**Background**

A warehouse operator brings goods to its pickers by moving whole racks. It needs a low driverless truck that drives beneath a rack, lifts it, carries it to a picking station and puts it back. Racks stand in a fenced field. In the lanes outside it, people walk about.

**Goals**

- Carry 1,000 kg. The load's centre may lie 100 mm off the truck's middle and 1,200 mm above the floor.
- Drive at 1.8 m/s empty and 1.4 m/s laden.
- Raise a rack within 5 s, with its feet at least 25 mm off the floor.
- Turn a laden rack by 90° within 5 s. Turn on the spot beneath a raised rack.
- Find its place by printed codes on the floor, and know each rack by a code under its middle.
- Stand still within 2.7 m of seeing a person ahead. Offer an emergency stop at both ends.
- Stop safely if power fails. Staff must then be able to set the rack down and move the truck.
- Recharge fully at a dock within an hour.

**Constraints**

- Racks measure 1,000 x 1,000 to 1,020 x 1,220 mm. They stand on four corner legs with at least 920 mm between them both ways, and their underside is 300 mm above the floor.
- Length at most 1,220 mm. Mass at most 210 kg, the limit of the service hoist.
- Dry indoor concrete, with lips and dips of up to 10 mm under a wheel.
- ISO 3691-4 for driverless industrial trucks applies.
- 200 trucks a year.
- The maker is a contract sheet-metal and machining shop. It can have one large forming tool made for this product; small tools are no obstacle.

---

## What the rack dictates

The underside at 300 mm sets the height. A deck at 275 passes with 25 to spare. Lifting the feet by 25 then needs 50 of stroke; I take 60, which leaves room for bending.

The codes lie under the rack's middle and on the floor. Both cameras therefore belong on the spin axis, and the centre of lift and turntable must stay open.

Load cases, with the truck taken at 184 kg:

- On the floor: 1,184 x 9.81 = 11.6 kN.
- On the lift, with 47 kg of table and deck: 10.3 kN.
- Stopping at 1 m/s² with the load high and 100 ahead: an estimated 440 kg on each front caster.

## Choices that fix the layout

| Question | Chosen | Rejected, and why |
|---|---|---|
| Lift | Four ball-screw jacks round an open centre | A link that starts at 10° needs 10.3 / tan 10° = 58 kN of push. A central column blocks the cameras. |
| Grip | Drive wheel and rear caster on a rocker | Springs that carry half the empty weight give 0.45 kN a wheel, or 0.45 x 0.6 x 0.11 = 30 N m of grip. Swinging laden casters round takes an estimated 60. |
| Drive motors | Right-angle reducers | An in-line motor alone is 160 long, and only 331 - 208 = 123 mm lie between the rocker and the lift's base. |
| Turntable | Slewing ring with a 200 bore | A central shaft blocks the upward camera. |

## Six wheels on an uneven floor

The frame stands on two front casters and two rocker pivots. Each pivot lies 200 behind the drive axle, with a caster swivel 140 behind it. A drive wheel carries 11.6 x 315/515 x 165/365 / 2 = 1.6 kN laden. At a friction of 0.6 it grips with 0.96 kN, and the grip grows with the load.

The rocker swings ±2.5°. A 10 mm lip takes 2.2° with the caster in its worst position. The bulkhead and an outrigger are the stops.

The wheels are 220 across. The trim round them reaches 245, under the deck's underside at 255.

## What each axis needs and has

**Drive.** Each 750 W motor gives 2.39 x 15 x 0.9 = 32 N m rated, and 90 peak. Speeding up laden at 0.6 m/s² takes 1,184 x 0.6 x 0.11 / 2 = 39 N m for a short time. Swinging the laden casters round takes an estimated 60, for about a second. I keep to 0.6 because the front casters would lift at an estimated 1.16 m/s² with the load high and 100 aft. Top speed is 2 m/s empty and 1.6 laden, of the 2.3 that 3,000 rpm give.

**Brakes.** The two spring brakes give 2 x 4 x 15 / 0.9 / 0.11 = 1.2 kN, or 1 m/s² laden, without power.

**Lift.** The screws have a lead of 5. They need 10.3 kN x 5 mm / (2π x 0.9) = 9.1 N m together, or 0.7 N m at the motor, which is the same 2.39 N m type. One toothed belt joins the four jacks and keeps them in step. In a hard stop, with the load off diagonally, a front jack carries 10.3/4 + 1.05/0.552 + 0.98 x √(1/0.552² + 1/0.432²) = 7.4 kN; its nut's and bearing's ratings must still be set against that. The drive's current is limited to 15 kN of lift, and 20 at the peak, to spare belt and bearings. Four 20 mm rods in ball bushings take the side loads.

**Turntable.** A 1,020 x 1,220 rack with its load 100 off centre has 221 kg m². Turning it 90° in 5 s needs 221 x 0.25 = 55 N m, plus the ring's friction. The 400 W motor gives 1.27 x 15 x 6 x 0.87 = 99 N m.

## A flat frame under a tonne

A 5 mm base plate is the lower flange for ribs of 6 and 8 mm. The worst bending lies under the front jacks, 177 behind the casters' contact: 2 x 440 x 9.81 x 177 / 5,400 = 283 MPa in the two 8 x 45 ribs alone, without the plate's help, against 355. A diagonal offset loads one side more; that case and the welds' fatigue are still to be worked out.

The lift base is 12 thick, with 25 mm beams under the jacks. It stands on lands that are milled level after welding, because ball screws tolerate little tilt.

The deck is 20 thick. Solid, it would weigh about 34 kg, so it is pocketed from below to a 4 mm skin with tapered ribs. A tonne on two bars, 400 from the axis, bends it by an estimated 2.8 mm.

## How 200 a year are made

| Pieces | Material | Process, and what it asks |
|---|---|---|
| Base plate, ribs, bulkhead, lugs | S355 | Laser-cut; tabs and slots locate them for welding |
| Caster seats | S235 | Laser-cut and bent |
| Rails, battery tray, brackets | DC01 | Laser-cut, then rolled or bent |
| Loom trays, board shelves | 6061-T6 | Laser-cut flat, tapped |
| Front and rear shell | ABS V0 | Thermoformed over one shared tool, trimmed differently; 2° draft |
| Arch trims, stop plates, lamp housings, camera well and hood | ABS V0 | Injection moulded; draft and even walls |
| Lenses | PC | Injection moulded |
| Deck | 6061-T6 | Laser-cut blank, milled both sides |
| Lift base and plate | 6061-T6 | Plasma-cut, milled; critical seats in one holding |
| Rocker beams | 6061-T6 | Laser-cut, bored |
| Wheel hubs and treads | 6061-T6, TPU | Turned; tread moulded into grooves |
| Pivot hubs, jack housings | 11SMnPb30 | Turned |
| Pivot pins | C45 | Turned, hardened, ground |
| Pinion | 16MnCr5 | Hobbed, case-hardened |
| Gear hood | PA12 | Powder-sintered, so no tool |

Motors, reducers, screws, bearings, slewing ring, casters, battery, drives, scanner, cameras and safety edges are bought.

## Seeing and stopping

The floor lens stands 90 over the floor. The upper one is 115 under a standing rack and 90 under a carried one. The cameras read from 70 to 140.

A laser scanner in the nose slot has a field that ends 2.9 m ahead. With 0.2 s of delay, a stop from 2 m/s takes 0.4 + 2²/2 = 2.4 m.

There is no rear scanner. The truck backs only into its charger, at 0.05 m/s; it then stops in 11.25 mm, and the rear safety edge yields 17 after it trips.

## Leads that move

Four leads go to the lift table, in one loop between two clamps. The wheel motors' leads leave at the rocker pivots, where they hardly move. Nothing electric turns with the deck, so it needs no slip ring. The other looms are tied to slots in the loom trays over the wheel motors, the board shelves and the bulkhead.

## Building and servicing

The frame is welded, its lift seats milled and its pivots reamed; then it is coated. Front casters, floor electrics and rockers follow. The lift is built as a module on the bench and lowered in. Its belt goes on slack, and set screws push two idlers into it. Scanner, boards, battery and floor cover come next, then safety edges and shells, and the deck last.

Deck and shells lift off to bare battery and drives. Wheels come off sideways; belt and pulleys come out from below. On a dead truck, a 24 V hand pack in the rear socket is meant to let the rack sink, then frees the wheels. With deck and shells off, four eyes in the ribs take a hoist.

## Check against the brief

| Target | Verdict |
|---|---|
| 1,000 kg, 100 off centre, 1,200 high | Met by calculation, with speeding up held to 0.6 m/s²; to be tested |
| 1.8 and 1.4 m/s | Met: 2.0 and 1.6 |
| Raised in 5 s, feet 25 up | Met: 60 / 16 = 3.8 s plus ramps; 35, or 32 where the deck bends |
| Rack turned 90° in 5 s | Met by calculation: 55 N m plus friction, of 99 rated and 250 peak |
| Turning beneath a rack | Room met: it sweeps a radius of 569; the legs begin at 650. Torque to be tested: an estimated 60 N m a wheel, of 90 peak |
| Codes | Met: 90 to 115, within the cameras' range |
| Stop in 2.7 m | 2.4 m calculated; to be tested |
| Emergency stops | Met: one at each end |
| Power failure | Spring brakes and rescue socket; to be tested. A tonne turns the lift motor back with only 10.3 x 5 x 0.9² / (2π x 15) = 0.44 N m, a light rack with far less: work out the friction, or add a hand crank |
| Charge in an hour | 39 Ah / 50 A = 47 min without taper; to be tested |
| 300 underside, 920 between legs | Met: 275 high, 832 wide |
| Length 1,220 | Met: 1,102 |
| 210 kg | Budget 162 kg, overrun and to be corrected; the pieces add up to an estimated 184, under the limit; to be weighed |
| 10 mm lips and dips | The rockers' travel suffices: 2.2° of 2.5°. Missed from a standstill: on 75 mm casters, a square lip takes 11.6 x 200/515 x tan 43° = 4.2 kN to climb, and the motors peak at 1.6. The blow at speed must be worked out, and the buyer asked about ramps. To be tested: with a lip under one side only, a front caster may leave the floor |
| ISO 3691-4 | Not shown: performance levels to be worked out; stability, braking and detection of people to be tested |

Weak spots that stay open:

- Without a rear scanner, the truck may spin only inside the fence. If the buyer needs more, it must get one.
- The front edge yields only 6 mm and merely backs up the scanner. The risk assessment must bear that out, or the edge must grow deeper.
- With a high load ahead of the axis, the wheels may slide in a stop, which then takes an estimated 1.8 m laden, of 2.7; to be tested.
- Under the tonne, the jack seats tilt an estimated 0.4 mrad against each other, of the 0.5 that the screws allow. Milling errors and an off-centre load must be added; past 0.5, the lift base needs deeper beams.

design.py (build123d, millimetres) builds the pieces and their assembly, and ends with product, the parts list, where each made piece names the folder of its shop programs. Its other words: bodies: what moves as one, the first standing still; joins: how the copies of a body hold; joints: a tree, each at 0 in the pose drawn; stops: copies that meet at the end of a range; couples: gears, screws, belts and cables; rolls: how it runs on the floor; cables: drawn only; order: each copy with the way it comes from, and how far; show: about six seconds of the product at work; along: threaded on before the wire is fixed; carries: the load of its use; yearly: how many are made in a year; spec: the ratings, loads, sizes and flows of such a product; drives: what moves each axis; tools: tool points with their payload. Part 1 of 4:

FILE: design.py
"""Low-profile rack-lifting AGV for 1,000 kg: two drive wheels on rockers, four casters, a lift of four ball screws, and a turning deck.
The nose points to -y. The origin lies on the floor between the drive wheels."""

from functools import cache
from math import acos, asin, cos, hypot, pi, radians, sin, tan

from build123d import *


# ---------------------------------------------------------------- sizes: the outside
NOSE, END_R, HALF_WIDTH, CORNER_R = 535, 600, 406, 120  # the body's plan at the shell's hem; an "inset" is measured from it
HEM_Z, CREASE_Z, SHELL_TOP = 77, 212, 249
SHELL_WALL, SHELL_DRAFT, SHOULDER, SHOULDER_R, SEAM, SHELL_HOLE_D = 3, 2, 32, 10, 2, 7
DIMPLE_D, DIMPLE_DEPTH = 24, 5  # sinks each shell screw under the deck's sweep
HATCH, HATCH_R = (440, 484), 70  # the opening that the lift rises through
SLOT_LOW, SLOT_HIGH, SLOT_R = 141, 190, 5
LAMP_X, LAMP_KNEE, LAMP_HEEL, LAMP_TIP, LAMP_FLANGE = (263, 241), (335, 150), (382, 152, 12), 388, 9  # the knee's x and radius; the heel's x, z and radius
LAMP_ANGLE, LAMP_BACK = 38, 524  # the plane of a lamp's board: its heading and its distance from the spin axis
LAMP_SPAN, LAMP_SLANT, LAMP_WALL, LAMP_SINK = (-73, 82), (-78, -100), 2, 1
LENS_MAIN = [(-55, -15), (0, -15, 150), (58, -5, 8), (67, 21), (6, 21), (-7, 2, 8), (-64, 2)]
LENS_MARKER = [(-58, 7), (-15, 7), (-5, 21), (-48, 21, 8)]
LENS_PLATE, LAMP_BOARD, LAMP_BOARD_HOLES = (140, 48), (120, 68), [(0, -29), (0, 29)]
PANEL_TOP, PANEL_TOP_X, PANEL_FOOT_X, PANEL_R, PANEL_Z = 122, 227, 256, 20, 100
BUTTON_X, BUTTON_D = (-210, -184, -158), 19
RESCUE_X = -110  # the socket in the rear panel
POCKET_X, POCKET_D, POCKET_DEPTH, POCKET_FLOOR, POCKET_WALL = 190, 33, 3, 3, 2
POCKET_OUTLINE = [(-48, -21), (66, -21), (37, 20, 18), (-48, 20)]
STOP_SHIFT, STOP_D = 15, 22
RAIL_INSET, RAIL_T, RAIL_TOP, RAIL_TONGUE, RAIL_END = 6, 2, 87, (262, 132), 139
BUMPER_OUT, BUMPER_LOW, BUMPER_END, BEAD_END = 10, 28, 137, 157
TAPE_Z, TAPE_W, TAPE_T, BUMPER_WALL, BUMPER_WEB = 46, 14, 4, 1.5, 1.2  # inside the bumper
TAIL_SWELL, TAIL_WEB = 12, 2  # the rear bumper is that much deeper across the tail
EDGE_LEAD, GROMMET_D = (-200, TAPE_Z), 8  # where the tape switch's lead passes the rail
GLUE, PLAY = 0.12, 0.4  # the bond line of rubber and plastics, and their play in an opening
EDGE_BREAK = 0.3  # the chamfer on cut edges that a hand meets
LINER_Y, LINER_T, LINER_HALF, LINER_INSET = -437, 2, 268, (8, 10)
SCANNER, SCANNER_D, SCANNER_HOOD = (-35, -483), 76, (62, 50)
ARCH_IN, ARCH_OUT, ARCH_FACE, ARCH_CHEEK, ARCH_BACK, ARCH_WALL, ARCH_TAB, ARCH_PLAY = 121, 135, 414, 409, 368, 3, 3.5, 0.9
ARCH_DRAFT, ARCH_BEVEL = 1, (1.2, 5)  # the bevel's foot and crest lie that far inside the trim's outline
ARCH_HOLES, ARCH_ROOT_R, EAR_W, EAR_HOLE_D = [(358, -122), (358, 122)], 1.2, 26, 13
DECK_NOSE, DECK_END_R, DECK_HALF, DECK_CORNER_R = 490, 530, 378, 80
DECK_TOP, DECK_T, DECK_CHAMFER = 275, 20, 1.5
DECK_SKIN, DECK_RIM, DECK_RIB, DECK_RIBS, DECK_HUB, DECK_POCKET_R = 4, 10, (54, 6), 16, (420, 600), 12  # the ribbed underside
WELL_D, WELL_PIT_D, DECK_PCD, DECK_SINK, DECK_SINK_D = 205, 166, 286, 9, 14
WINDOW_Y, WINDOW, WINDOW_R, WINDOW_LEDGE, WINDOW_SINK, PANE_T = -370, (100, 78), 5, 5, 5, 3

# ---------------------------------------------------------------- sizes: chassis
CLEARANCE, BASE_T, PLATE_T = 25, 5, 6
FLOOR = CLEARANCE + BASE_T
BASE_OPENING, WHEEL_NOTCH, NOTCH_CORNER_R, SERVICE_D = (210, 200), (349, 95), 3, 66
COVER, COVER_TONGUE, COVER_T = (171, 222), (58, 334), 1.5
TAB, TAB_DEPTH, TAB_PLAY, FIT_UP = 30, 4, 0.2, 0.1
RIB_X, RIB_T, RIB_H, RIB_END, RIB_TABS = 147, 8, 43, 490, (-455, -210, 0, 210, 455)
LAND_H, LAND_Y, WELD_STOCK = 45, (88, 188), 1  # the lift's seats, which are milled level after welding
LAND_RIB_Y, LAND_RIB_H, LAND_RIB_TABS, LAND_X = 178, 40, (-50, 50), (55, 130)
EYE_D, EYE_RIM, EYES = 20, 10, [(-452, 26), (470, 26)]  # the lifting eyes in each long rib
OUTRIGGER_Y, OUTRIGGER_H, OUTRIGGER_TABS, HALVING = -40, 22, (215, 270), 8
STRINGER_X, STRINGER_H, STRINGER_TABS = 304, 26, (-200, 20, 190)
LUG_X, LUG_FRONT, LUG_H, TIE_H = 384, 165, 112, 36
BULKHEAD_Y, BULKHEAD_H, BULKHEAD_END, BULKHEAD_TABS = 246, 70, 394, (60, 230, 370)
CROSS_Y, CROSS_H, CROSS_TABS = (-415, -330, 330, 415), 30, (-90, 90)
CASTER_X, REAR_CASTER_X, CASTER_Y, CASTER_H, CASTER_D, CASTER_TRAIL, CASTER_ROOM = 230, 272, 340, 100, 75, 25, 152
CASTER_PLATE, CASTER_PITCH = (100, 85, 6), (80, 60)  # top plate after EN 12532
SEAT_W, SEAT_OUT, SEAT_R, SEAT_TABS, WELD_NUT_PILOT = 168, 80, 8, (-52, 55), 10.4
SEAT_TOP, SEAT_IN = CASTER_H + PLATE_T, RIB_X + RIB_T / 2 - CASTER_X
SEAT_POST, SEAT_DECK, SEAT_DECK_PITCH, STANDOFF = (20, 62), 6, (100, 88), 15
PAD_X, PAD_D, PAD_PILOT, PAD_WASHER_T, PAD_SINK_D = 185, 30, 14, 4, 28
BATTERY, BATTERY_Y, TRAY_T, TRAY_LIP, BATTERY_PLAY = (280, 190, 175), 357, 2, 25, 0.5
STRAP_W, STRAP_POST, FOAM_L, FOAM_T, FOAM_SQUEEZED = 30, (164, 340), 240, 5, 3.5
SHELF, SHELF_T, CONTROLLER_Y, CONTROLLER, CONTROLLER_PITCH = (280, 94), 3, -385, (210, 80, 110), (232, 50)
SHELF_Y = (CROSS_Y[0] + CROSS_Y[1]) / 2
BRACKET_T, NOSE_BRACKET_W, NOSE_HOLES, LINER_HOLES = 3, 220, [(-88, -462), (88, -462)], [(-90, 178), (90, 178)]
SCANNER_LOW, SCANNER_PITCH, SCANNER_SOCKETS = SLOT_LOW - 56, (52, 44), [(-15, 0), (15, 0)]
LEVEL_RODS, LEVEL_ROD_L, LEVEL_RIM, NUT_H = [(-87, -500), (17, -510), (17, -460)], 70, 9, 5.2  # three M6 rods level the scanner
DRIVE_X, DRIVE_Y, CASE_PITCH = (234, 276), -180, 132
SAFETY, CHOPPER, CONVERTER, SPEAKER = (348, -290), (332, -145), (-340, -295), (-352, -180)
CONTACTORS, CONTACTOR_PITCH, SPEAKER_PITCH, SPEAKER_D = [(178, 292), (178, 388)], 54, 46, 44
PRECHARGE, PRECHARGE_PITCH = (196, 448), 66
BOARD_SHELF_POSTS, BOARD_SHELF_Z, BOARD_SHELF_BOARD = [(212, 260), (306, 260), (232, 424)], FLOOR + 95, (260, 322)
TRAY_POSTS, TOP_PLATE_Z, TOP_POSTS = [(225, -80), (285, -80), (319.5, 100)], FLOOR + 155, [(332, -55), (332, 55)]
TIE_SLOT = (8, 20)
PORT_Y, PORT_PITCH, PORT_SNOUT = 492, 130, (96, 32)
BOARD, BOARD_T = (112, 100), 1.6

# ---------------------------------------------------------------- sizes: drive units
WHEEL_D, TRACK, TREAD_W, TREAD_T = 220, 760, 50, 8
AXLE_Z, HUB_D, HUB_FACE = WHEEL_D / 2, WHEEL_D - 2 * TREAD_T, TRACK / 2 + TREAD_W / 2
HUB_RING_D, HUB_RING_T, HUB_RING_PCD, HUB_RING_SINK, CAP_D, CAP_H = 198, 8, 144, 5, 120, 9
CAP_FLANGE, CAP_SINK = (160, 2), 1.8
HUB_RIM, HUB_WEB, HUB_RECESS, HUB_SEAT = 9, 17, (112, 4), 14
OUTPUT_D, OUTPUT_PCD, OUTPUT_RECESS = 63, 50, (31.5, 6)  # the reducer's output flange, ISO 9409-1-50 with seven M6 and the 6 H7 pin
DOWEL_D, DOWEL_L, DOWEL_PRESS = 6, 16, 0.03  # the wheel's h8 pin is that tight in the hub, and slides into the flange
HUB_PLAY = 0.1  # on the flange, so that pilot and pin go in together
RIM_GROOVES, RIM_GROOVE = (-12, -25, -38), (6, 1.5)  # key the tread

# ---------------------------------------------------------------- sizes: rockers
# Each drive wheel and the rear caster behind it stand on the two ends of a rocker. With the casters trailing, the pivots take 315 / 515 of the weight
# and hand 165 / 365 of that to the wheels: 330 N each empty, and 1.7 kN laden. The load's centre may lie 100 off the spin axis, and up to 1,200 above the floor.
# With it that high and 100 aft, the front casters would lift at 1.16 m/s2; laden, the drives speed up at 0.6 m/s2 at most.
# With it that high and 100 ahead, a stop at 1 m/s2 puts 440 kg on each front caster, which is rated for 600.
CARRIER_X, CARRIER_T, CARRIER_NOSE, CARRIER_WAIST, CARRIER_TAIL = 331, 20, 58, 38, 378
PIVOT_Y, ROCK = 200, 2.5  # the pivot lies level with the axle; the swing each way follows 12 of rise or dip under the wheel
PIN_D, PIN_PLAY, PIN_ENDS = 25, 0.03, (298, 398)
BUSH_D, BUSH_L, BUSH_FLANGE, BUSH_PRESS, END_PLAY = 32, 20, (39, 3.5), 0.04, 0.5
PIVOT_HUB_D, PIVOT_FLANGE, PIVOT_PCD = 44, (76, 8), 60
KEEPER, KEEPER_PITCH, KEEPER_REACH = (60, 20, 5), 36, 8  # axle holder DIN 15058, and its edge's distance from the pin's axis
ANGLE, ANGLE_T, ANGLE_BOLTS = (120, 80), 12, (50, 40, 44)  # stock angle; the bolts' pitch along and up, and the height of their middle over the heel

# ---------------------------------------------------------------- sizes: motors and reducers, catalogue faces
RATIO = 15
BIG = dict(square=80, pilot=70, pcd=90, bolt=6, shaft=19, reach=35, length=160)  # 750 W servo
SMALL = dict(square=60, pilot=50, pcd=70, bolt=5, shaft=14, reach=30, length=140)  # 400 W servo
MOTOR_FLANGE = 10
WHEEL_GEAR = dict(motor=BIG, flange=100, pilot=90, nose=42, pcd=115, bolt=8, head=84, drop=77, arm=70, spin=90)
LIFT_GEAR = dict(motor=BIG, flange=90, pilot=80, nose=10, pcd=100, bolt=6, head=84, drop=77, arm=70, spin=180, shaft=22, collar=17, end=48, key=6)
TURN_GEAR = dict(motor=SMALL, flange=62, pilot=50, nose=5, pcd=70, bolt=5, head=60, drop=95, arm=55, spin=0, shaft=16, collar=7, end=35, key=5)
GEAR_FLANGE, KEY_LENGTH, CLAMP_Z = 10, 22, 16
SOCKET_H, PLUG_H = 8, 22  # each bought unit is drawn with its keyed plugs on

# ---------------------------------------------------------------- sizes: lift
# The jacks stand as near the slewing ring as its teeth allow. Under the tonne a nut's seat and its bearing's seat tilt 0.4 mrad against each other; the screws allow 0.5.
STROKE, LEAD, JACK, GUIDE = 60, 5, (108, 138), (178, 76)
UNDERRUN, OVERRUN = 1, 2  # from the ends of the working stroke to the hard stops
LIFT_BASE_Z, LIFT_BASE_T, LIFT_BASE, LIFT_TONGUE, LIFT_OPENING = FLOOR + LAND_H, 12, (208, 198), (62, 340), 130
BEAM_T, BEAM_W, TURN_SLOT = 25, 66, (70, 20)  # the lift base's beams; the slot's width, and the y of its end
LIFT_BASE_TOP, BEAM_TOP = LIFT_BASE_Z + LIFT_BASE_T, LIFT_BASE_Z + BEAM_T
ROD_D, FOOT_D, FOOT_T, FOOT_HUB, FOOT_H, FOOT_PCD, FOOT_PILOT, ROD_SEAT = 20, 56, 6, 35, 17, 45, (24, 4), 4
BUSHING_D, BUSHING_L, BUSHING_FLANGE, BUSHING_PCD = 32, 80, (54, 8), 43  # ball bushing LMF20LUU
BUSHING_Z, LIFT_PLATE_T, LIFT_WAIST, LIFT_FRONT, LIFT_RIM = LIFT_BASE_TOP + FOOT_H + UNDERRUN + BUSHING_L, 30, (145, 45), 152, 32
WING_X, WING_STEP, ZERO_TONGUE, ZERO_STEP_D = 147, 5, 18, 44  # the plate is thinner over the bushings and at the zero switch
LIFT_PLATE_Z = BUSHING_Z - WING_STEP
LIFT_PLATE_TOP = LIFT_PLATE_Z + LIFT_PLATE_T
SCREW_D, JOURNAL_D, SCREW_TOP, JACK_KEY = 20, 15, 252, 5
NUT_D, NUT_L, NUT_FLANGE, NUT_FLATS, NUT_PCD = 36, 51, (58, 10), 44, 47  # ball nut SFU2005, after DIN 69051
BLIND = {4: 14, 5: 15, 6: 18}  # the depths of the blind threads in both plates
BEARING_D, BEARING_W = 35, 15.9  # bearing 3202
STEADY_D, STEADY_W, STEADY_SHIM = 28, 7, (21, 2)  # bearing 6902
HOUSING_D, HOUSING_H, HOUSING_PILOT, HOUSING_PCD, LID_BORE, LID_T = 62, 17, 40, 50, 30, 8
HOUSING_TOP = BEAM_TOP + HOUSING_H
PULLEY_TEETH, PULLEY_D, PULLEY_W, BELT_W, BELT_T = 36, 56.2, 32, 25, 2  # HTD 5M
PULLEY_TOP = LIFT_BASE_TOP - LIFT_GEAR["collar"]
PULLEY_Z = PULLEY_TOP - PULLEY_W
STEADY_Z = PULLEY_TOP + STEADY_SHIM[1]
LIFT_MOTOR_Y, IDLER_D = -290, 40  # for a belt of 1425
IDLER_SLOT, IDLER_SPIGOT, IDLER_EDGE, TENSION_L = 10, 12, 28, 30
IDLER = ((PULLEY_D + IDLER_D) / 2 + BELT_T, -JACK[1] - (PULLEY_D + IDLER_D) / 2 - BELT_T)
END_CAP_D, END_CAP_T = 31, 5
LIFT_ROD_TOP = BUSHING_Z + STROKE + OVERRUN
LIMIT_X, LIMIT_Y, LIMIT_W, LIMIT_T, LIMIT_SET, FLAG_Y, FLAG_LOW, FLAG_T = -122, -66, 36, 2, 4, -92, 107.5, 2
TRIP_OFFSET = 3.5  # a switch changes over while the flag's end lies that far above its axis
LIMIT_Z = (FLAG_LOW - TRIP_OFFSET - UNDERRUN / 2, FLAG_LOW - TRIP_OFFSET + STROKE + OVERRUN / 2)  # each switch trips halfway to its hard stop
LIMIT_HOLES = [(LIMIT_X + s * 10, LIMIT_Y + 22) for s in (-1, 1)]
FLAG_HOLES = [(LIMIT_X + s * 8, FLAG_Y + 14) for s in (-1, 1)]
SENSOR_D, SENSOR_L, SENSOR_GAP, ZERO_SENSOR = 12, 80, 1.5, (0, -185)
CAMERA_W, CAMERA_BODY, CAMERA_BEZEL, CAMERA_PITCH, CAMERA_PLUG_L = 72, 34, (58, 6), 56, 44
CAMERA_RANGE, CAMERA_RISER = 90, -72  # one lens lies that far over the floor, the other that far under a carried rack
CAMERA_Z = CAMERA_RANGE + CAMERA_BEZEL[1] + CAMERA_BODY
FUNNEL_MOUTH, FUNNEL_NECK, FUNNEL_SHOULDER, FUNNEL_FLANGE, FUNNEL_WALL = 150, 62, 84, 170, 2.5  # the floor camera's hood
SEAL_T, SEAL_SQUEEZED = 6, 4.2
FUNNEL_TOP = CAMERA_Z - CAMERA_BODY - SEAL_SQUEEZED
CAMERA_HOLES = [(CAMERA_RISER - 20, -18), (CAMERA_RISER - 20, 18)]
LOOP_X, LOOP_Y, CLAMP, CLAMP_PITCH = 42, -140, (62, 12, 14), 48  # the clamps at both ends of the lift's cable loop
LOOP_EDGE_R = 2  # of the edges that these leads lie on: the lift base's front beam, and the lift plate's underside
LOOP_LEADS = {"camera": (-14, 5), "zero switch": (-6, 4), "encoder": (3, 5), "motor": (13, 8)}  # place in the clamp, and diameter
CLAMP_GRIP = 0.4

# ---------------------------------------------------------------- sizes: turntable
MODULE, RING_TEETH, PINION_TEETH, BACKLASH = 2.5, 126, 21, 0.15
PINION_Y, TURN_HEADING = MODULE * (RING_TEETH + PINION_TEETH) / 2, 210
DECK_Z = DECK_TOP - DECK_T
RING_BORE, RING_RACE, RING_H, RING_PCD, RING_SINK, RING_PILOT, DECK_PILOT, DECK_SEAT = 200, 255, 40, 230, 9, 210, 268, 2.5
RING_FACE, RING_BOSS, PINION_FACE, PINION_HUB, PINION_L = 22, DECK_PCD + 16, 24, 30, 29
RING_SEAT, TURN_POCKET, TURN_WEB = (258, 10), 86, 8  # in the lift plate: the ring is sunk from above, and the reducer from below
RING_Z, TURN_Z = LIFT_PLATE_TOP - RING_SEAT[1], LIFT_PLATE_TOP - TURN_WEB
WELL_FLOOR_Z, WELL_WALL = DECK_TOP - CAMERA_RANGE - CAMERA_BEZEL[1], 3
HOOD_R, HOOD_H, HOOD_WALL, HOOD_GAP, HOOD_HOLES = 42, 38, 3, 3, [(-53, PINION_Y), (53, PINION_Y)]

CLEAR = {3: 3.4, 4: 4.5, 5: 5.5, 6: 6.6, 8: 9, 10: 11}  # ISO 273, medium
PITCH = {3: 0.5, 4: 0.7, 5: 0.8, 6: 1, 8: 1.25, 10: 1.5}
SUNK_HEAD = {6: 13.44, 8: 17.92}  # ISO 10642
UP = (Align.CENTER, Align.CENTER, Align.MIN)
CUT, KEEP = Mode.SUBTRACT, Mode.INTERSECT
FAR = 1200


# ---------------------------------------------------------------- patterns and features
def polar(pcd, count, start=0, about=(0, 0)):
    turns = [radians(start + 360 * k / count) for k in range(count)]
    return [(about[0] + pcd / 2 * cos(a), about[1] + pcd / 2 * sin(a)) for a in turns]


def four(x, y, about=(0, 0)):
    return [(about[0] + a * x, about[1] + b * y) for a, b in ((1, 1), (-1, 1), (-1, -1), (1, -1))]


def and_opposite(points):
    return [*points, *[(-x, -y) for x, y in points]]


def and_mirrored(points):
    return [*points, *[(-x, y) for x, y in points]]


def symmetric(half):
    """An outline from its right half."""
    return [*half, *[(-x, *rest) for x, *rest in reversed(half)]]


def boss(d, z0, z1, at=((0, 0),), mode=Mode.ADD, on=Plane.XY):
    with Locations(*[on.location * Pos(x, y, z0) for x, y in at]):
        Cylinder(d / 2, z1 - z0, align=UP, mode=mode)


def drill(d, z0, z1, at=((0, 0),), on=Plane.XY):
    boss(d, z0, z1, at, CUT, on)


def block(x0, x1, y0, y1, z0, z1, mode=Mode.ADD):
    with Locations(((x0 + x1) / 2, (y0 + y1) / 2, z0)):
        Box(x1 - x0, y1 - y0, z1 - z0, align=UP, mode=mode)


def circles(d, at):
    """Round holes in the sketch at hand."""
    with Locations(*at):
        Circle(d / 2, mode=CUT)


def rounded(points, radius, grow=0):
    """A corner with a third number takes that as its radius."""
    with BuildSketch() as sketch:
        Polygon(*[p[:2] for p in points], align=None)
        for x, y, r in [p for p in points if len(p) == 3]:
            fillet(sketch.vertices().sort_by_distance((x, y, 0))[0], r)
        fillet([sketch.vertices().sort_by_distance((*p, 0))[0] for p in points if len(p) == 2], radius)
        if grow:
            offset(amount=grow)
    return sketch.sketch


def half_section(*points):
    """The (r, z) outline of a piece that is turned about z. A corner with a third number takes that as its radius."""
    with BuildSketch(Plane.XZ) as sketch:
        Polygon(*[p[:2] for p in points], align=None)
        for r, z, radius in [p for p in points if len(p) == 3]:
            fillet(sketch.vertices().sort_by_distance((r, z, 0))[0], radius)
    return sketch.sketch


def corner_radii(wall):
    """Inside and outside a corner of a moulded wall."""
    return wall / 2, wall / 2 + wall


def bent(plane, points, thickness, radius):
    """The section of a bent sheet, from the corners of its middle line; radius is the inside one."""
    with BuildSketch(plane) as sketch:
        with BuildLine():
            FilletPolyline(*points, radius=radius + thickness / 2)
        trace(line_width=thickness)
    return sketch.sketch


def rims(part, z, d=None):
    """The round edges about the z axis at that height."""
    found = [e for e in part.edges().filter_by(GeomType.CIRCLE) if abs(e.arc_center.Z - z) < 1e-4 and hypot(e.arc_center.X, e.arc_center.Y) < 1e-4]
    return [e for e in found if d is None or abs(2 * e.radius - d) < 1e-3]


def keyseat(width, shaft, middle):
    """A closed seat for a DIN 6885 A key, on the +x side of the shaft at hand."""
    with BuildSketch(Plane.YZ.offset(shaft / 2 - width / 2 - 0.5)) as seat:
        with Locations((0, middle)):
            SlotOverall(KEY_LENGTH + 0.2, width, rotation=90)
    extrude(seat.sketch, amount=width, mode=CUT)


def keyway_reach(width, shaft):
    """From the axis to the floor of a hub's DIN 6885 keyway."""
    return shaft / 2 + width / 2 - 0.2


def gear_outline(teeth):
    """Involute teeth of 20 degrees, the first one on +x."""
    pitch = MODULE * teeth / 2
    base, root, tip = pitch * cos(radians(20)), pitch - 1.25 * MODULE, pitch + MODULE
    involute = lambda r: tan(acos(base / r)) - acos(base / r)
    half = lambda r: (pi * MODULE / 2 - BACKLASH) / (2 * pitch) + involute(pitch) - involute(max(r, base))
    spot = lambda r, a: (r * cos(a), r * sin(a))
    start, step = max(root, base), 2 * pi / teeth
    radii = [start + (tip - start) * f for f in (0, 0.15, 0.4, 0.7, 1)]
    edges = []
    for a in [k * step for k in range(teeth)]:
        for side in (-1, 1):
            flank = [spot(r, a + side * half(r)) for r in radii]
            edges += [Edge.make_three_point_arc(*flank[:3]), Edge.make_three_point_arc(*flank[2:])] if root < base else [Edge.make_three_point_arc(*flank[::2])]
            edges += [Edge.make_line(spot(root, a + side * half(root)), flank[0])] if root < base else []
        edges.append(Edge.make_line(spot(tip, a - half(tip)), spot(tip, a + half(tip))))
        edges.append(Edge.make_line(spot(root, a + half(root)), spot(root, a + step - half(root))))
    return Face(Wire(edges))


def oblong(nose, end_r, half, corner_r):
    """Straight sides and bowed ends."""
    with BuildSketch() as sketch:
        with Locations((0, end_r - nose)):
            Circle(end_r)
        with Locations((0, nose - end_r)):
            Circle(end_r, mode=KEEP)
        Rectangle(2 * half, FAR, mode=KEEP)
        fillet([v for v in sketch.vertices() if abs(abs(v.X) - half) < 1e-3], corner_r)
    return sketch.sketch


def plan(inset=0):
    return oblong(NOSE - inset, END_R - inset, HALF_WIDTH - inset, CORNER_R - inset)


def on_panel(x):
    """The face of the front rail at x, on the line of the buttons: z points outward, y up."""
    r = END_R - RAIL_INSET
    a = asin(x / r)
    return Plane((x, END_R - NOSE - r * cos(a), PANEL_Z), x_dir=(cos(a), sin(a), 0), z_dir=(sin(a), -cos(a), 0))


def lamp_plane(side=1):
    """The face of a front lamp's board: z points outward, y up."""
    a = side * radians(LAMP_ANGLE)
    return Plane((LAMP_BACK * sin(a), -LAMP_BACK * cos(a), (SLOT_LOW + SLOT_HIGH) / 2), x_dir=(cos(a), sin(a), 0), z_dir=(sin(a), -cos(a), 0))


# ---------------------------------------------------------------- hole patterns that two pieces share
CASTERS = and_mirrored([(CASTER_X, -CASTER_Y)]) + and_mirrored([(REAR_CASTER_X, CASTER_Y)])
CASTER_HOLES = four(CASTER_PITCH[0] / 2, CASTER_PITCH[1] / 2)
COVER_HOLES = [*four(COVER[0] - 10, 120), *symmetric([(50, COVER[1] - 10), (45, -300)])]
NUT_HOLES = polar(NUT_PCD, 2) + polar(NUT_PCD, 4, 45)
BOARD_HOLES = four(SEAT_DECK_PITCH[0] / 2, SEAT_DECK_PITCH[1] / 2)
JACKS, GUIDES, PADS = four(*JACK), four(*GUIDE), four(PAD_X, JACK[1])
BUSHING_HOLES = polar(BUSHING_PCD, 4, 45)
CAMERA_THREADS = four(CAMERA_PITCH / 2, CAMERA_PITCH / 2)
SCANNER_THREADS = four(SCANNER_PITCH[0] / 2, SCANNER_PITCH[1] / 2)
IDLERS = [IDLER, (-IDLER[0], IDLER[1])]
IDLER_HEADINGS = (-45, -135)  # the way that the belt pushes each idler
CASE_HOLES = [(0, -CASE_PITCH / 2), (0, CASE_PITCH / 2)]
CONTACTOR_HOLES = [(0, -CONTACTOR_PITCH / 2), (0, CONTACTOR_PITCH / 2)]
SPEAKER_HOLES = four(SPEAKER_PITCH / 2, SPEAKER_PITCH / 2)
PORT_HOLES = [(-PORT_PITCH / 2, 0), (PORT_PITCH / 2, 0)]
CONTROLLER_HOLES = four(CONTROLLER_PITCH[0] / 2, CONTROLLER_PITCH[1] / 2)
PRECHARGE_HOLES = [(-PRECHARGE_PITCH / 2, 0), (PRECHARGE_PITCH / 2, 0)]
DRIVES = and_mirrored([(x, DRIVE_Y) for x in DRIVE_X])
SHELL_HOLES = [(s * x, y) for x, y in ((CASTER_X + SEAT_POST[0], -CASTER_Y - SEAT_POST[1]), TOP_POSTS[0]) for s in (1, -1)]
SHELF_POSTS = and_mirrored([*BOARD_SHELF_POSTS, STRAP_POST])
CLAMP_HOLES = [(-CLAMP_PITCH / 2, 0), (CLAMP_PITCH / 2, 0)]
FLANGE_DOWEL, *FLANGE_HOLES = polar(OUTPUT_PCD, 8)
PIVOT_HOLES = polar(PIVOT_PCD, 4, 45)
KEEPER_HOLES = [(s * KEEPER_PITCH / 2, KEEPER_REACH + KEEPER[1] / 2) for s in (-1, 1)]  # from the pin's axis
ANGLE_HOLES = four(ANGLE_BOLTS[0] / 2, ANGLE_BOLTS[1] / 2, (0, ANGLE_BOLTS[2]))  # from the middle of the angle's heel
ANGLE_DOWELS = [(s * ANGLE_BOLTS[0] / 2, ANGLE_BOLTS[2]) for s in (-1, 1)]
ANGLE_HEEL = (CASTER_Y, CASTER_H - AXLE_Z)  # on the carrier
foot_holes = lambda at: polar(FOOT_PCD, 3, 0, at)
gear_holes = lambda gear, at=(0, 0), turn=0: polar(gear["pcd"], 4, 45 + turn, at)
around = lambda centres, holes: [(cx + x, cy + y) for cx, cy in centres for x, y in holes]
LOOP_HOLES = around([(LOOP_X, LOOP_Y)], CLAMP_HOLES)
FLOOR_UNIT_HOLES = around(DRIVES + [CONVERTER, SAFETY, CHOPPER], CASE_HOLES) + around(CONTACTORS, CONTACTOR_HOLES) + around([SPEAKER], SPEAKER_HOLES) + around([PRECHARGE], PRECHARGE_HOLES)


# ---------------------------------------------------------------- shells, lamps and trim
@cache
def skin(wall=0.0, low=HEM_Z - 20):
    """The body's outer shape, or the room that lies a wall inside it."""
    lean = lambda z: wall + (z - HEM_Z) * tan(radians(SHELL_DRAFT))
    crease, top = CREASE_Z - wall / 3, SHELL_TOP - wall
    with BuildPart() as body:
        loft([Pos(Z=low) * plan(lean(low)), Pos(Z=crease) * plan(lean(crease)), Pos(Z=top) * plan(SHOULDER + wall / 2)], ruled=True)
        fillet([e for e in body.edges() if min(abs(e.center().Z - z) for z in (crease, top)) < 1e-3], SHOULDER_R - wall)
    return body.part


LAMP_END = [(LAMP_KNEE[0], SLOT_LOW, LAMP_KNEE[1]), LAMP_HEEL, (LAMP_TIP, SLOT_HIGH)]


def lamp_window():
    return rounded([(LAMP_X[0], SLOT_LOW), *LAMP_END, (LAMP_X[1], SLOT_HIGH)], SLOT_R)


def front_windows():
    """The scanner slot, with a lamp in each end."""
    return [rounded(symmetric(LAMP_END), SLOT_R)]


def rear_windows():
    return [lamp_window(), mirror(lamp_window(), Plane.YZ)]


def panel_notch():
    below = 15
    foot = PANEL_FOOT_X + (PANEL_FOOT_X - PANEL_TOP_X) * below / (PANEL_TOP - HEM_Z)
    return rounded(symmetric([(foot, HEM_Z - below), (PANEL_TOP_X, PANEL_TOP, PANEL_R)]), SLOT_R)


def arch_outline(radius, low):
    """Round over the axle and straight below it, in y and z."""
    with BuildSketch() as sketch:
        with Locations((0, AXLE_Z)):
            Circle(radius)
            Rectangle(2 * radius, AXLE_Z - low, align=(Align.CENTER, Align.MAX))
        with Locations((0, low)):
            Rectangle(FAR, FAR, align=(Align.CENTER, Align.MAX), mode=CUT)
    return sketch.sketch


def hatch_outline():
    return rounded(four(HATCH[0] / 2, HATCH[1] / 2), HATCH_R)


def dimples(wall=0):
    """The hollows round the shell's screws, or the bulges that they make a wall further in."""
    r, high = DIMPLE_D / 2 + 0.4 * wall, DIMPLE_DEPTH + 1
    return [Pos(x, y, SHELL_TOP - DIMPLE_DEPTH - wall) * Cone(r, r + high, high, align=UP, mode=Mode.PRIVATE) for x, y in SHELL_HOLES]


def formed_shell():
    """Half of the body as it comes off the forming tool, cut at hem and seam."""
    with BuildPart() as formed:
        add(skin())
        add([skin(SHELL_WALL, 0) - dimples(SHELL_WALL), *dimples()], mode=CUT)
        block(-FAR, FAR, -FAR, -SEAM / 2, HEM_Z, FAR, KEEP)
    return formed.part


def shell(windows):
    with BuildPart() as trimmed:
        add(formed_shell())
        for outline in (*windows, panel_notch()):
            extrude(Plane.XZ * outline, amount=FAR, dir=(0, -1, 0), mode=CUT)
        for side in (1, -1):
            extrude(Plane.YZ.offset(side * ARCH_BACK) * arch_outline(ARCH_OUT + ARCH_PLAY, 0), amount=FAR, dir=(side, 0, 0), mode=CUT)
        extrude(hatch_outline(), amount=FAR, mode=CUT)
        drill(SHELL_HOLE_D, CREASE_Z, FAR, SHELL_HOLES)
    return trimmed.part


def make_front_shell():
    return shell(front_windows())


def make_rear_shell():
    """Formed on the same tool."""
    return shell(rear_windows())


LAMP_DEPTH = SHELL_WALL + GLUE + LAMP_WALL
LENS_DEPTH = LAMP_DEPTH + GLUE + LAMP_WALL


def under_lamp(depth):
    """What lies that deep under the skin or deeper, in a lamp's frame."""
    return lamp_plane().to_local_coords(skin(depth))


def lens_pads(grow=0):
    return [rounded(points, 3, grow) for points in (LENS_MAIN, LENS_MARKER)]


@cache
def make_left_lamp_housing():
    """A bezel that fills the end of the slot and ends in a slant; its flange is bonded behind the shell."""
    half, (start, end) = (SLOT_HIGH - SLOT_LOW) / 2, LAMP_SPAN
    span = lambda high, foot=start, top=start: Pos(Z=-15) * rounded([(foot, -high), (end, -high), (end, high), (top, high)], 3)
    with BuildPart() as flange:
        extrude(span(half + LAMP_FLANGE), amount=40, dir=(0, 0, 1), taper=0.6)
        add(under_lamp(SHELL_WALL + GLUE), mode=KEEP)
    with BuildPart() as posts:
        with Locations(*LAMP_BOARD_HOLES):
            Cone(3, 3.4, 25, align=UP)
        add(under_lamp(LAMP_DEPTH - 1), mode=KEEP)
    with BuildPart() as housing:
        extrude(span(half - PLAY, *LAMP_SLANT), amount=40, dir=(0, 0, 1), taper=0.6)
        add(lamp_plane().to_local_coords(extrude(Plane.XZ * rounded(symmetric(LAMP_END), SLOT_R, -PLAY), amount=FAR, dir=(0, -1, 0), mode=Mode.PRIVATE)), mode=KEEP)
        add(under_lamp(LAMP_SINK), mode=KEEP)
        add(flange.part)
        add(under_lamp(LAMP_DEPTH), mode=CUT)
        add(posts.part)
        for pad in lens_pads():
            extrude(pad, amount=25, dir=(0, 0, 1), taper=-1, mode=CUT)
        with Locations(*LAMP_BOARD_HOLES):
            Cone(1.17, 1.04, 14, align=UP, mode=CUT)
    return housing.part


def make_right_lamp_housing():
    with BuildPart() as housing:
        add(mirror(make_left_lamp_housing(), Plane.YZ, mode=Mode.PRIVATE))
    return housing.part


@cache
def make_left_lens():
    """Two hollow, milky windows on one plate."""
    with BuildPart() as plate:
        extrude(rounded(four(LENS_PLATE[0] / 2, LENS_PLATE[1] / 2), 3), amount=30, both=True)
        add(under_lamp(LAMP_DEPTH + GLUE), mode=KEEP)
    with BuildPart() as hollows:
        for pad in lens_pads(-LAMP_WALL):
            extrude(pad, amount=25, dir=(0, 0, 1), taper=1)
        add(under_lamp(LAMP_SINK / 2 + LAMP_WALL), mode=KEEP)
    with BuildPart() as lens:
        for pad in lens_pads():
            extrude(pad, amount=25, dir=(0, 0, 1), taper=1)
        add(under_lamp(LAMP_SINK / 2), mode=KEEP)
        add(plate.part)
        add([under_lamp(LENS_DEPTH), hollows.part], mode=CUT)
    return lens.part


def make_right_lens():
    with BuildPart() as lens:
        add(mirror(make_left_lens(), Plane.YZ, mode=Mode.PRIVATE))
    return lens.part


def band(outer, inner, low, high, end):
    """The front part of a ring that follows the plan between two insets."""
    with BuildPart() as ring:
        extrude(Pos(Z=low) * (plan(outer) - plan(inner)), amount=high - low)
        block(-FAR, FAR, -FAR, -end, 0, FAR, KEEP)
    return ring.part


def rail(edge_break):
    """Carries the bumper, steadies the shell's hem, and rises into the control panel."""
    x, top = RAIL_TONGUE
    with BuildPart() as tongue:
        add(band(RAIL_INSET, RAIL_INSET + RAIL_T, RAIL_TOP - 10, top, NOSE - 120))
        for side in (1, -1):
            with BuildSketch(on_panel(side * x)) as slope:
                Polygon(*[(side * u, z - PANEL_Z) for u, z in ((-9, top + 5), (-4, top), (20, RAIL_TOP), (20, RAIL_TOP - 15), (150, RAIL_TOP - 15), (150, top + 5))], align=None)
            extrude(slope.sketch, amount=60, both=True, mode=CUT)
    with BuildPart() as strip:
        add(band(RAIL_INSET, RAIL_INSET + RAIL_T, CLEARANCE, RAIL_TOP, RAIL_END))
        if edge_break:
            chamfer(strip.edges().group_by(Axis.Z)[0], edge_break)
        add(tongue.part)
        drill(POCKET_D + 2 * PLAY, -15, 15, [(STOP_SHIFT, 0)], on=on_panel(POCKET_X))
        for x in BUTTON_X:
            drill(BUTTON_D + 0.4, -5, 5, on=on_panel(x))
        drill(GROMMET_D, -5, 5, [(0, EDGE_LEAD[1] - PANEL_Z)], on=on_panel(EDGE_LEAD[0]))
    return strip.part


def make_front_rail(edge_break=EDGE_BREAK):
    return rail(edge_break)


def make_rear_rail(edge_break=EDGE_BREAK):
    """With the charging port, and holes for the reset button, the key switch, the brake release and the rescue socket"""
    with BuildPart() as strip:
        add(rail(edge_break))
        extrude(on_panel(0) * rounded(four(PORT_SNOUT[0] / 2, PORT_SNOUT[1] / 2), 4, 1), amount=15, both=True, mode=CUT)
        drill(BUTTON_D + 0.4, -5, 5, on=on_panel(RESCUE_X))
    return strip.part


def along_plan(section, end, ahead=0):
    """A section in inset and z, led round the nose, or that far ahead of it, from one side to the other."""
    arcs = [e for e in (Pos(Y=-ahead) * plan()).edges().filter_by(GeomType.CIRCLE) if e.center().Y < 0]
    corner = max(v.Y for e in arcs for v in e.vertices())
    sides = [Edge.make_line((s * HALF_WIDTH, -end), (s * HALF_WIDTH, corner)) for s in (1, -1)]
    with BuildPart() as strip:
        with BuildSketch(Plane.XZ.offset(end)):
            Polygon(*[(HALF_WIDTH - inset, z) for inset, z in section], align=None)
        sweep(path=Wire([sides[0], *arcs, sides[1]]))
    return strip.part


TAPE_FRONT, TAPE_END = BUMPER_WALL - BUMPER_OUT, BEAD_END + 15
TAPE_LOW, TAPE_HIGH = TAPE_Z - TAPE_W / 2, TAPE_Z + TAPE_W / 2


def tape_depth(swell):
    """From the rail's face to the tape's back, along its lead."""
    return RAIL_INSET - TAPE_FRONT - TAPE_T - swell * on_panel(EDGE_LEAD[0]).z_dir.Y


def tape(swell):
    with BuildPart() as strip:
        add(Pos(Y=-swell) * band(TAPE_FRONT, TAPE_FRONT + TAPE_T, TAPE_LOW, TAPE_HIGH, TAPE_END + 2 - swell))
    return strip.part


def safety_edge(swell, web):
    """A hollow profile with closed ends. The tape switch lies right behind its foremost face, on a web that folds once it has switched."""
    back, inner, top, wall = RAIL_INSET - GLUE, RAIL_INSET + swell, HEM_Z - 1, BUMPER_WALL
    outside = [(inner, top), (-1.5, top), (-7, TAPE_HIGH + 3), (-BUMPER_OUT, TAPE_HIGH), (-BUMPER_OUT, TAPE_LOW), (-5, BUMPER_LOW), (inner, BUMPER_LOW)]
    bed = TAPE_FRONT + TAPE_T + wall
    upper = [(inner, top - wall), (-0.4, top - wall), (-5.9, TAPE_HIGH + wall), (bed, TAPE_HIGH + wall), (bed, TAPE_Z + web / 2), (inner, TAPE_Z + web / 2)]
    lower = [(inner, TAPE_Z - web / 2), (bed, TAPE_Z - web / 2), (bed, TAPE_LOW - wall), (-7.6, TAPE_LOW - wall), (-4, BUMPER_LOW + wall), (inner, BUMPER_LOW + wall)]
    with BuildSketch() as past_the_bead:
        with Locations((0, TAPE_Z)):
            Rectangle(2 * TAPE_END, 4 * TAPE_W)
        with Locations((-BEAD_END - TAPE_W - 10, TAPE_Z - 4)):
            SlotCenterToCenter(20, 2 * TAPE_W + 1, mode=CUT)
    with BuildPart() as hollows:
        add([along_plan(upper, TAPE_END, swell), along_plan(lower, TAPE_END, swell)])
        extrude(plan(back - wall), amount=HEM_Z, mode=CUT)
    with BuildPart() as bumper:
        add(along_plan(outside, BUMPER_END, swell))
        extrude(plan(back), amount=HEM_Z, mode=CUT)
        add([hollows.part, tape(swell)], mode=CUT)
        for side in (1, -1):
            extrude(Plane.YZ.offset(side * (HALF_WIDTH + 5)) * past_the_bead.sketch, amount=10, dir=(side, 0, 0), mode=CUT)
        drill(4.2, -1, tape_depth(swell) + 0.5, [(0, TAPE_Z - PANEL_Z)], on=on_panel(EDGE_LEAD[0]))
    return bumper.part


def make_bumper():
    """The front edge, with 6 of overtravel. It only backs up the scanner, which stops the robot before anything touches."""
    return safety_edge(0, BUMPER_WEB)


def make_rear_bumper():
    """All that guards the tail: it has 17 of overtravel there, and a stop from the backing speed takes 11.25"""
    return safety_edge(TAIL_SWELL, TAIL_WEB)


def make_tape_switch():
    return tape(0)


def make_rear_tape_switch():
    return tape(TAIL_SWELL)


def make_grommet():
    """z = 0 is the rail's outer face."""
    with BuildPart() as grommet:
        boss(GROMMET_D + 0.1, -RAIL_T - 1, -0.1)
        boss(GROMMET_D + 3, -RAIL_T - 1.5, -RAIL_T - 0.05)
        drill(4, -5, 0)
    return grommet.part


POCKET_BACK = RAIL_INSET - GLUE


def nose_drum(inset):
    """The cylinder of the bowed end, in the frame of the stop's pocket."""
    centre = on_panel(POCKET_X).to_local_coords(Vector(0, END_R - NOSE, PANEL_Z))
    return Pos(centre) * Rot(X=90) * Cylinder(END_R - inset, FAR / 10, mode=Mode.PRIVATE)


def make_stop_pocket():
    """The yellow plate of an emergency stop. It is bonded on the front of the rail, which takes the blow; a shallow cup sinks the button's collar.
    The head stands over 7.5 off the plate, for a stroke of 5.5: latched, its whole rim is still clear, to be gripped and turned."""
    floor = -POCKET_DEPTH - POCKET_FLOOR
    with BuildPart() as plate:
        extrude(Pos(Z=-8) * rounded(POCKET_OUTLINE, 5), amount=12, dir=(0, 0, 1), taper=1)
        add(nose_drum(POCKET_BACK - POCKET_WALL), mode=KEEP)
        add(nose_drum(POCKET_BACK), mode=CUT)
    with BuildPart() as pocket:
        with Locations((STOP_SHIFT, 0, floor)):
            Cone(POCKET_D / 2 - 0.2, POCKET_D / 2 + 0.05, 14, align=UP)
        add(nose_drum(POCKET_BACK - 1), mode=KEEP)
        add(plate.part)
        with Locations((STOP_SHIFT, 0, -POCKET_DEPTH)):
            Cone(POCKET_D / 2 - POCKET_WALL - 0.2, POCKET_D / 2 - POCKET_WALL + 0.05, 14, align=UP, mode=CUT)
        drill(STOP_D + 0.4, floor, 0, [(STOP_SHIFT, 0)])
    return pocket.part


def make_slot_liner():
    """Floor, back wall and roof of the scanner slot."""
    low, high, back = SLOT_LOW - LINER_T / 2, SLOT_HIGH + LINER_T / 2, LINER_Y - LINER_T / 2
    with BuildPart() as liner:
        extrude(bent(Plane.YZ, [(-NOSE, low), (back, low), (back, high), (-NOSE, high)], LINER_T, LINER_T), amount=LINER_HALF, both=True)
        extrude(plan(LINER_INSET[0]), amount=FAR, mode=KEEP)
        extrude(Pos(Z=SLOT_HIGH - LINER_T) * (plan() - plan(LINER_INSET[1])), amount=FAR, mode=CUT)
        drill(SCANNER_D + 4, 0, SLOT_LOW + 1, [SCANNER])
        drill(CLEAR[3], 0, FAR, LINER_HOLES, on=Plane.XZ)
    return liner.part


def arch_body():
    """The trim's outer shape."""
    with BuildPart() as body:
        extrude(Plane.YZ.offset(ARCH_BACK) * arch_outline(ARCH_OUT, 0), amount=ARCH_CHEEK - ARCH_BACK, dir=(1, 0, 0), taper=ARCH_DRAFT)
        with Locations(Plane.YZ.offset(ARCH_CHEEK).location * Pos(Y=AXLE_Z)):
            Cone(ARCH_OUT - ARCH_BEVEL[0], ARCH_OUT - ARCH_BEVEL[1], ARCH_FACE - ARCH_CHEEK, align=UP)
    return body.part


def arch_room():
    """The hollow behind the ring and between the legs, with round corners"""
    inside, _ = corner_radii(ARCH_WALL)
    cheek, face, knee = ARCH_CHEEK - ARCH_WALL, ARCH_FACE - ARCH_WALL, ARCH_CHEEK - ARCH_WALL / 2
    half = lambda x: ARCH_OUT - ARCH_WALL - (x - ARCH_BACK) * tan(radians(ARCH_DRAFT))
    crest = ARCH_OUT - ARCH_BEVEL[1] - ARCH_WALL / 2
    with BuildPart() as drum:
        revolve(half_section((0, ARCH_BACK), (half(ARCH_BACK), ARCH_BACK), (half(knee), knee, inside), (crest, face, inside), (0, face)))
    with BuildPart() as room:
        with BuildSketch() as legs:
            Polygon(*[(x, s * half(x)) for x, s in ((ARCH_BACK, -1), (cheek, -1), (cheek, 1), (ARCH_BACK, 1))], align=None)
            fillet(legs.vertices().group_by(Axis.X)[-1], inside)
        extrude(amount=AXLE_Z)
        add(Pos(Z=AXLE_Z) * Rot(Y=90) * drum.part)
    return room.part

def moulded_arch_trim():
    """A raised ring round the wheel, with a hood over it. Two feet stand on the base plate, and two ears reach in to the shell's posts."""
    root, draft = ARCH_CHEEK - ARCH_WALL + 1, 0.55
    with BuildPart() as trim:
        add(arch_body())
        add(arch_room(), mode=CUT)
        for x, y in TOP_POSTS:
            with BuildSketch(Plane.YZ.offset(ARCH_BACK)) as ear:
                add(arch_outline(ARCH_OUT, 0) - arch_outline(ARCH_OUT - ARCH_WALL, 0))
                with Locations((y, 0)):
                    Rectangle(EAR_W, FAR, mode=KEEP)
            extrude(ear.sketch, amount=ARCH_BACK - x + EAR_W / 2, dir=(-1, 0, 0), taper=draft)
        for x, y in ARCH_HOLES:
            with BuildSketch(Plane.YZ.offset(root)) as foot, Locations((y, FLOOR)):
                Rectangle(24, 2 * (ARCH_TAB + (root - x) * tan(radians(draft))))
            extrude(foot.sketch, amount=root - x + 8, dir=(-1, 0, 0), taper=draft)
        drill(2 * ARCH_IN, ARCH_CHEEK, FAR, [(0, AXLE_Z)], on=Plane.YZ)
        split(bisect_by=Plane.XY.offset(FLOOR), keep=Keep.TOP)
        for x, y in ARCH_HOLES:
            instep = min(trim.faces(), key=lambda f: f.distance_to((x, y, FLOOR + ARCH_TAB)))
            fillet([e for e in instep.edges() if e.bounding_box().min.X > ARCH_BACK - 1 and e.center().X > ARCH_BACK + 1], ARCH_ROOT_R)
    return trim.part


def make_arch_trim():
    with BuildPart() as trim:
        add(moulded_arch_trim())
        drill(CLEAR[5], 0, AXLE_Z, ARCH_HOLES)
        drill(EAR_HOLE_D, 0, FAR, TOP_POSTS)
    return trim.part


# ---------------------------------------------------------------- deck and turntable
def deck_outline(inset=0):
    return oblong(DECK_NOSE - inset, DECK_END_R - inset, DECK_HALF - inset, DECK_CORNER_R - inset)


def window_outline(grow=0):
    return Pos(Y=WINDOW_Y) * rounded(four(WINDOW[0] / 2 + grow, WINDOW[1] / 2 + grow), WINDOW_R)


def deck_pockets():
    """The fields between the solid middle, the tapered ribs and the rim. A tonne on two bars, 400 ahead of the axis and behind it, bends the deck down 2.8 there, at 61 MPa."""
    with BuildSketch() as fields:
        add(deck_outline(DECK_RIM))
        SlotOverall(DECK_HUB[1], DECK_HUB[0], rotation=90, mode=CUT)
        with PolarLocations(0, DECK_RIBS):
            Polygon(*symmetric([(DECK_RIB[0] / 2, 0), (DECK_RIB[1] / 2, FAR / 2)]), align=None, mode=CUT)
        for turn in (0, 180):
            add(Rot(Z=turn) * Pos(Y=WINDOW_Y - 40) * rounded(four(WINDOW[0] / 2 + 14, WINDOW[1] / 2 + 54), DECK_POCKET_R), mode=CUT)
    return [Face(f.outer_wire().offset_2d(-DECK_POCKET_R).offset_2d(DECK_POCKET_R)) for f in fields.faces()]


def make_deck():
    with BuildPart() as deck:
        extrude(deck_outline(), amount=DECK_T)
        drill(WELL_D, 0, DECK_T)
        chamfer(deck.edges().group_by(Axis.Z)[-1], DECK_CHAMFER)
        extrude(deck_pockets(), amount=DECK_T - DECK_SKIN, dir=(0, 0, 1), mode=CUT)
        chamfer(deck.edges().group_by(Axis.Z)[0], EDGE_BREAK)
        drill(DECK_PILOT + 0.1, 0, DECK_SEAT)
        chamfer(rims(deck, DECK_SEAT, WELL_D), EDGE_BREAK)
        extrude(window_outline(-WINDOW_LEDGE), amount=DECK_T, dir=(0, 0, 1), mode=CUT)
        extrude(Pos(Z=DECK_T) * window_outline(), amount=WINDOW_SINK, dir=(0, 0, -1), mode=CUT)
        chamfer(deck.edges(Select.LAST).group_by(Axis.Z)[-1], EDGE_BREAK)
        with Locations((0, 0, DECK_T)), PolarLocations(DECK_PCD / 2, 8, 22.5):
            CounterBoreHole(CLEAR[8] / 2, DECK_SINK_D / 2, DECK_SINK)
        chamfer(deck.edges(Select.LAST).group_by(Axis.Z)[-1], EDGE_BREAK)
        drill(8, 0, 12.5, [ZERO_SENSOR])  # M8 for the steel target of the zero switch
        drill(6.8, 0, 16.5, [ZERO_SENSOR])
    return deck.part


def make_deck_window():
    with BuildPart() as pane:
        extrude(window_outline(-0.5), amount=PANE_T, dir=(0, 0, 1))
    return pane.part


def make_camera_well():
    """Closes the slewing ring's bore with a ledge and a deep pit. The upward camera hangs under the pit's floor; neither turns."""
    r, pit, wall, hole = RING_BORE / 2 - 0.5, WELL_PIT_D / 2, WELL_WALL, CAMERA_BEZEL[0] / 2 + PLAY
    top, rim, edge = RING_Z + RING_H - WELL_FLOOR_Z, DECK_Z - 1 - WELL_FLOOR_Z, RING_RACE / 2 - 4
    inside, outside = corner_radii(wall)
    with BuildPart() as well:
        revolve(half_section((hole, 0), (pit - 9, 0, outside), (pit + wall - 1.4, 11, outside), (pit + wall, rim - wall, inside), (r - wall - 0.2, rim - wall, inside),
                             (r - wall + 0.2, top - wall), (r - 0.1, top - wall), (r, top, inside), (edge, top), (edge, top + wall), (r, top + wall, inside),
                             (r - 0.2, rim, outside), (pit, rim, outside), (pit - 1.4, 12, inside), (pit - 10, wall, inside), (hole, wall)))
        drill(CLEAR[4], 0, rim, CAMERA_THREADS + polar(RING_PCD, 4))
    return well.part


def make_slewing_inner_ring():
    with BuildPart() as ring:
        boss(RING_RACE - 0.5, 0, RING_H)
        boss(RING_PILOT - 0.1, -3, 0)
        drill(RING_BORE, -3, RING_H)
        chamfer(rims(ring, -3, RING_PILOT - 0.1), 0.8)
        chamfer(rims(ring, RING_H, RING_BORE), 1.5)
        with Locations((0, 0, RING_H)), PolarLocations(RING_PCD / 2, 8, 22.5):
            CounterBoreHole(CLEAR[8] / 2, 7, RING_SINK)
        drill(4, RING_H - 10, RING_H, polar(RING_PCD, 4))
    return ring.part


def make_slewing_outer_ring():
    with BuildPart() as ring:
        extrude(gear_outline(RING_TEETH), amount=RING_FACE, dir=(0, 0, 1))
        boss(RING_BOSS, RING_FACE, RING_H)
        boss(DECK_PILOT, RING_H, RING_H + 2)
        drill(RING_RACE + 0.5, 0, RING_H + 2)
        chamfer(rims(ring, RING_H + 2, DECK_PILOT), 0.6)
        drill(8, RING_H - 20, RING_H, polar(DECK_PCD, 8, 22.5))
    return ring.part


def make_pinion():
    shaft, key = TURN_GEAR["shaft"], TURN_GEAR["key"]
    with BuildPart() as pinion:
        extrude(Pos(Z=PINION_L - PINION_FACE) * gear_outline(PINION_TEETH), amount=PINION_FACE, dir=(0, 0, 1))
        boss(PINION_HUB, 0, PINION_L - PINION_FACE)
        drill(shaft, 0, PINION_L)
        chamfer(rims(pinion, 0) + rims(pinion, PINION_L, shaft), 0.5)
        block(0, keyway_reach(key, shaft), -key / 2, key / 2, 0, PINION_L, CUT)
    return pinion.part


def make_gear_hood():
    """Keeps fingers from the pinion and from both sides of its mesh. It slides on toward the ring"""
    teeth = DECK_Z - RING_H - LIFT_PLATE_TOP
    with BuildPart() as hood:
        with BuildSketch(), Locations((0, PINION_Y)):
            SlotCenterToCenter(2 * HOOD_HOLES[1][0], 16)
        extrude(amount=HOOD_WALL)
        for r, high, mode in ((HOOD_R + HOOD_WALL, HOOD_H, Mode.ADD), (HOOD_R, HOOD_H - HOOD_WALL, CUT)):
            with BuildSketch(), Locations((0, PINION_Y - HOOD_R)):
                SlotCenterToCenter(2 * HOOD_R, 2 * r, rotation=90)
            extrude(amount=high, mode=mode)
        drill(RING_RACE + 2 * HOOD_GAP, 0, HOOD_H)
        drill(RING_BOSS + 2 * HOOD_GAP, teeth, HOOD_H)
        drill(MODULE * (RING_TEETH + 2) + 2 * HOOD_GAP, teeth - HOOD_GAP, teeth + RING_FACE + HOOD_GAP)
        drill(CLEAR[4], 0, HOOD_WALL, HOOD_HOLES)
    return hood.part


# ---------------------------------------------------------------- the welded chassis
def tab_slots(centres, thickness=PLATE_T, heading=0):
    with Locations(*centres):
        Rectangle(TAB + 2 * TAB_PLAY, thickness + 2 * TAB_PLAY, rotation=heading, mode=CUT)


def make_base_plate():
    """The lower flange of the welded ribs. A hole under each pulley lets pulleys and belt come out from below."""
    with BuildPart() as base:
        with BuildSketch() as blank:
            add(plan(RAIL_INSET + RAIL_T + 0.1))
            RectangleRounded(*BASE_OPENING, 30, mode=CUT)
            with Locations(*and_opposite([(WHEEL_NOTCH[0] + 50, 0)])):
                RectangleRounded(100, 2 * WHEEL_NOTCH[1], 20, mode=CUT)
            fillet([blank.vertices().sort_by_distance((x, y, 0))[0] for x, y in four(HALF_WIDTH, WHEEL_NOTCH[1])], NOTCH_CORNER_R)
            circles(CASTER_ROOM, CASTERS)
            circles(SERVICE_D, JACKS + [(0, LIFT_MOTOR_Y)])
            circles(SPEAKER_D, [SPEAKER])
            tab_slots([(s * RIB_X, y) for s in (-1, 1) for y in RIB_TABS], RIB_T, 90)
            tab_slots([(x, y) for x in CROSS_TABS for y in CROSS_Y])
            tab_slots([(x, LAND_RIB_Y) for x in LAND_RIB_TABS], RIB_T)
            tab_slots(and_mirrored([(x, OUTRIGGER_Y) for x in OUTRIGGER_TABS] + [(x, BULKHEAD_Y) for x in BULKHEAD_TABS] + [((STRINGER_X + LUG_X) / 2, LUG_FRONT + PLATE_T / 2)]))
            tab_slots(and_mirrored([(STRINGER_X, y) for y in STRINGER_TABS] + [(LUG_X, STRINGER_TABS[-1])]), RIB_T, 90)
            tab_slots(and_mirrored([(CASTER_X + u, v * (SEAT_W - PLATE_T) / 2 - CASTER_Y) for u in SEAT_TABS for v in (-1, 1)]))
            circles(PAD_PILOT + 0.3, PADS)
            circles(5, and_mirrored(ARCH_HOLES + TRAY_POSTS) + SHELF_POSTS + NOSE_HOLES + around([(0, PORT_Y)], PORT_HOLES))
            circles(4, FLOOR_UNIT_HOLES + COVER_HOLES)
            circles(6, LEVEL_RODS)
        extrude(amount=BASE_T)
        chamfer(base.edges().group_by(Axis.Z)[0], EDGE_BREAK)
    return base.part


def cover_outline():
    (x, y), (tongue, tip) = COVER, COVER_TONGUE
    with BuildSketch() as sketch:
        add(rounded(symmetric([(tongue, -tip), (tongue + 22, -y), (x, -y), (x, y)]), 12))
        Circle(FUNNEL_MOUTH / 2, mode=CUT)
    return sketch.sketch


def make_floor_cover():
    """Shuts the belt's room from below."""
    with BuildPart() as cover:
        extrude(cover_outline(), amount=COVER_T, dir=(0, 0, 1))
        chamfer(cover.edges().group_by(Axis.Z)[0], EDGE_BREAK)
        drill(CLEAR[4], 0, COVER_T, COVER_HOLES)
    return cover.part


def make_camera_hood():
    """A matt black funnel from the floor cover to the floor camera's face. It shuts the belt's room without a pane, and the camera's own glass is wiped through it."""
    mouth, neck, flange, shoulder = FUNNEL_MOUTH / 2, FUNNEL_NECK / 2, FUNNEL_FLANGE / 2, FUNNEL_SHOULDER / 2
    wall, high = FUNNEL_WALL, FUNNEL_TOP - CLEARANCE
    inside, outside = corner_radii(wall)
    with BuildPart() as hood:
        revolve(half_section((mouth, 0, outside), (flange, 0), (flange, wall), (mouth + 1.4, wall, inside),
                             (shoulder + 1.4, high, outside), (neck, high), (neck, high - wall), (shoulder, high - wall, inside)))
    return hood.part


def make_hood_seal():
    """Stuck on the hood; the camera's face squeezes it by 30 %."""
    return flat_ring(FUNNEL_SHOULDER, FUNNEL_NECK, SEAL_T)


def tabs(places):
    with Locations(*[(at, 0) for at in places]):
        Rectangle(TAB, 2 * TAB_DEPTH)


def lands(span, stock):
    """Two raised seats on the rib at hand, one each side of its middle."""
    with Locations(*[(s * sum(span) / 2, 0) for s in (-1, 1)]):
        Rectangle(span[1] - span[0], LAND_H + stock, align=(Align.CENTER, Align.MIN))
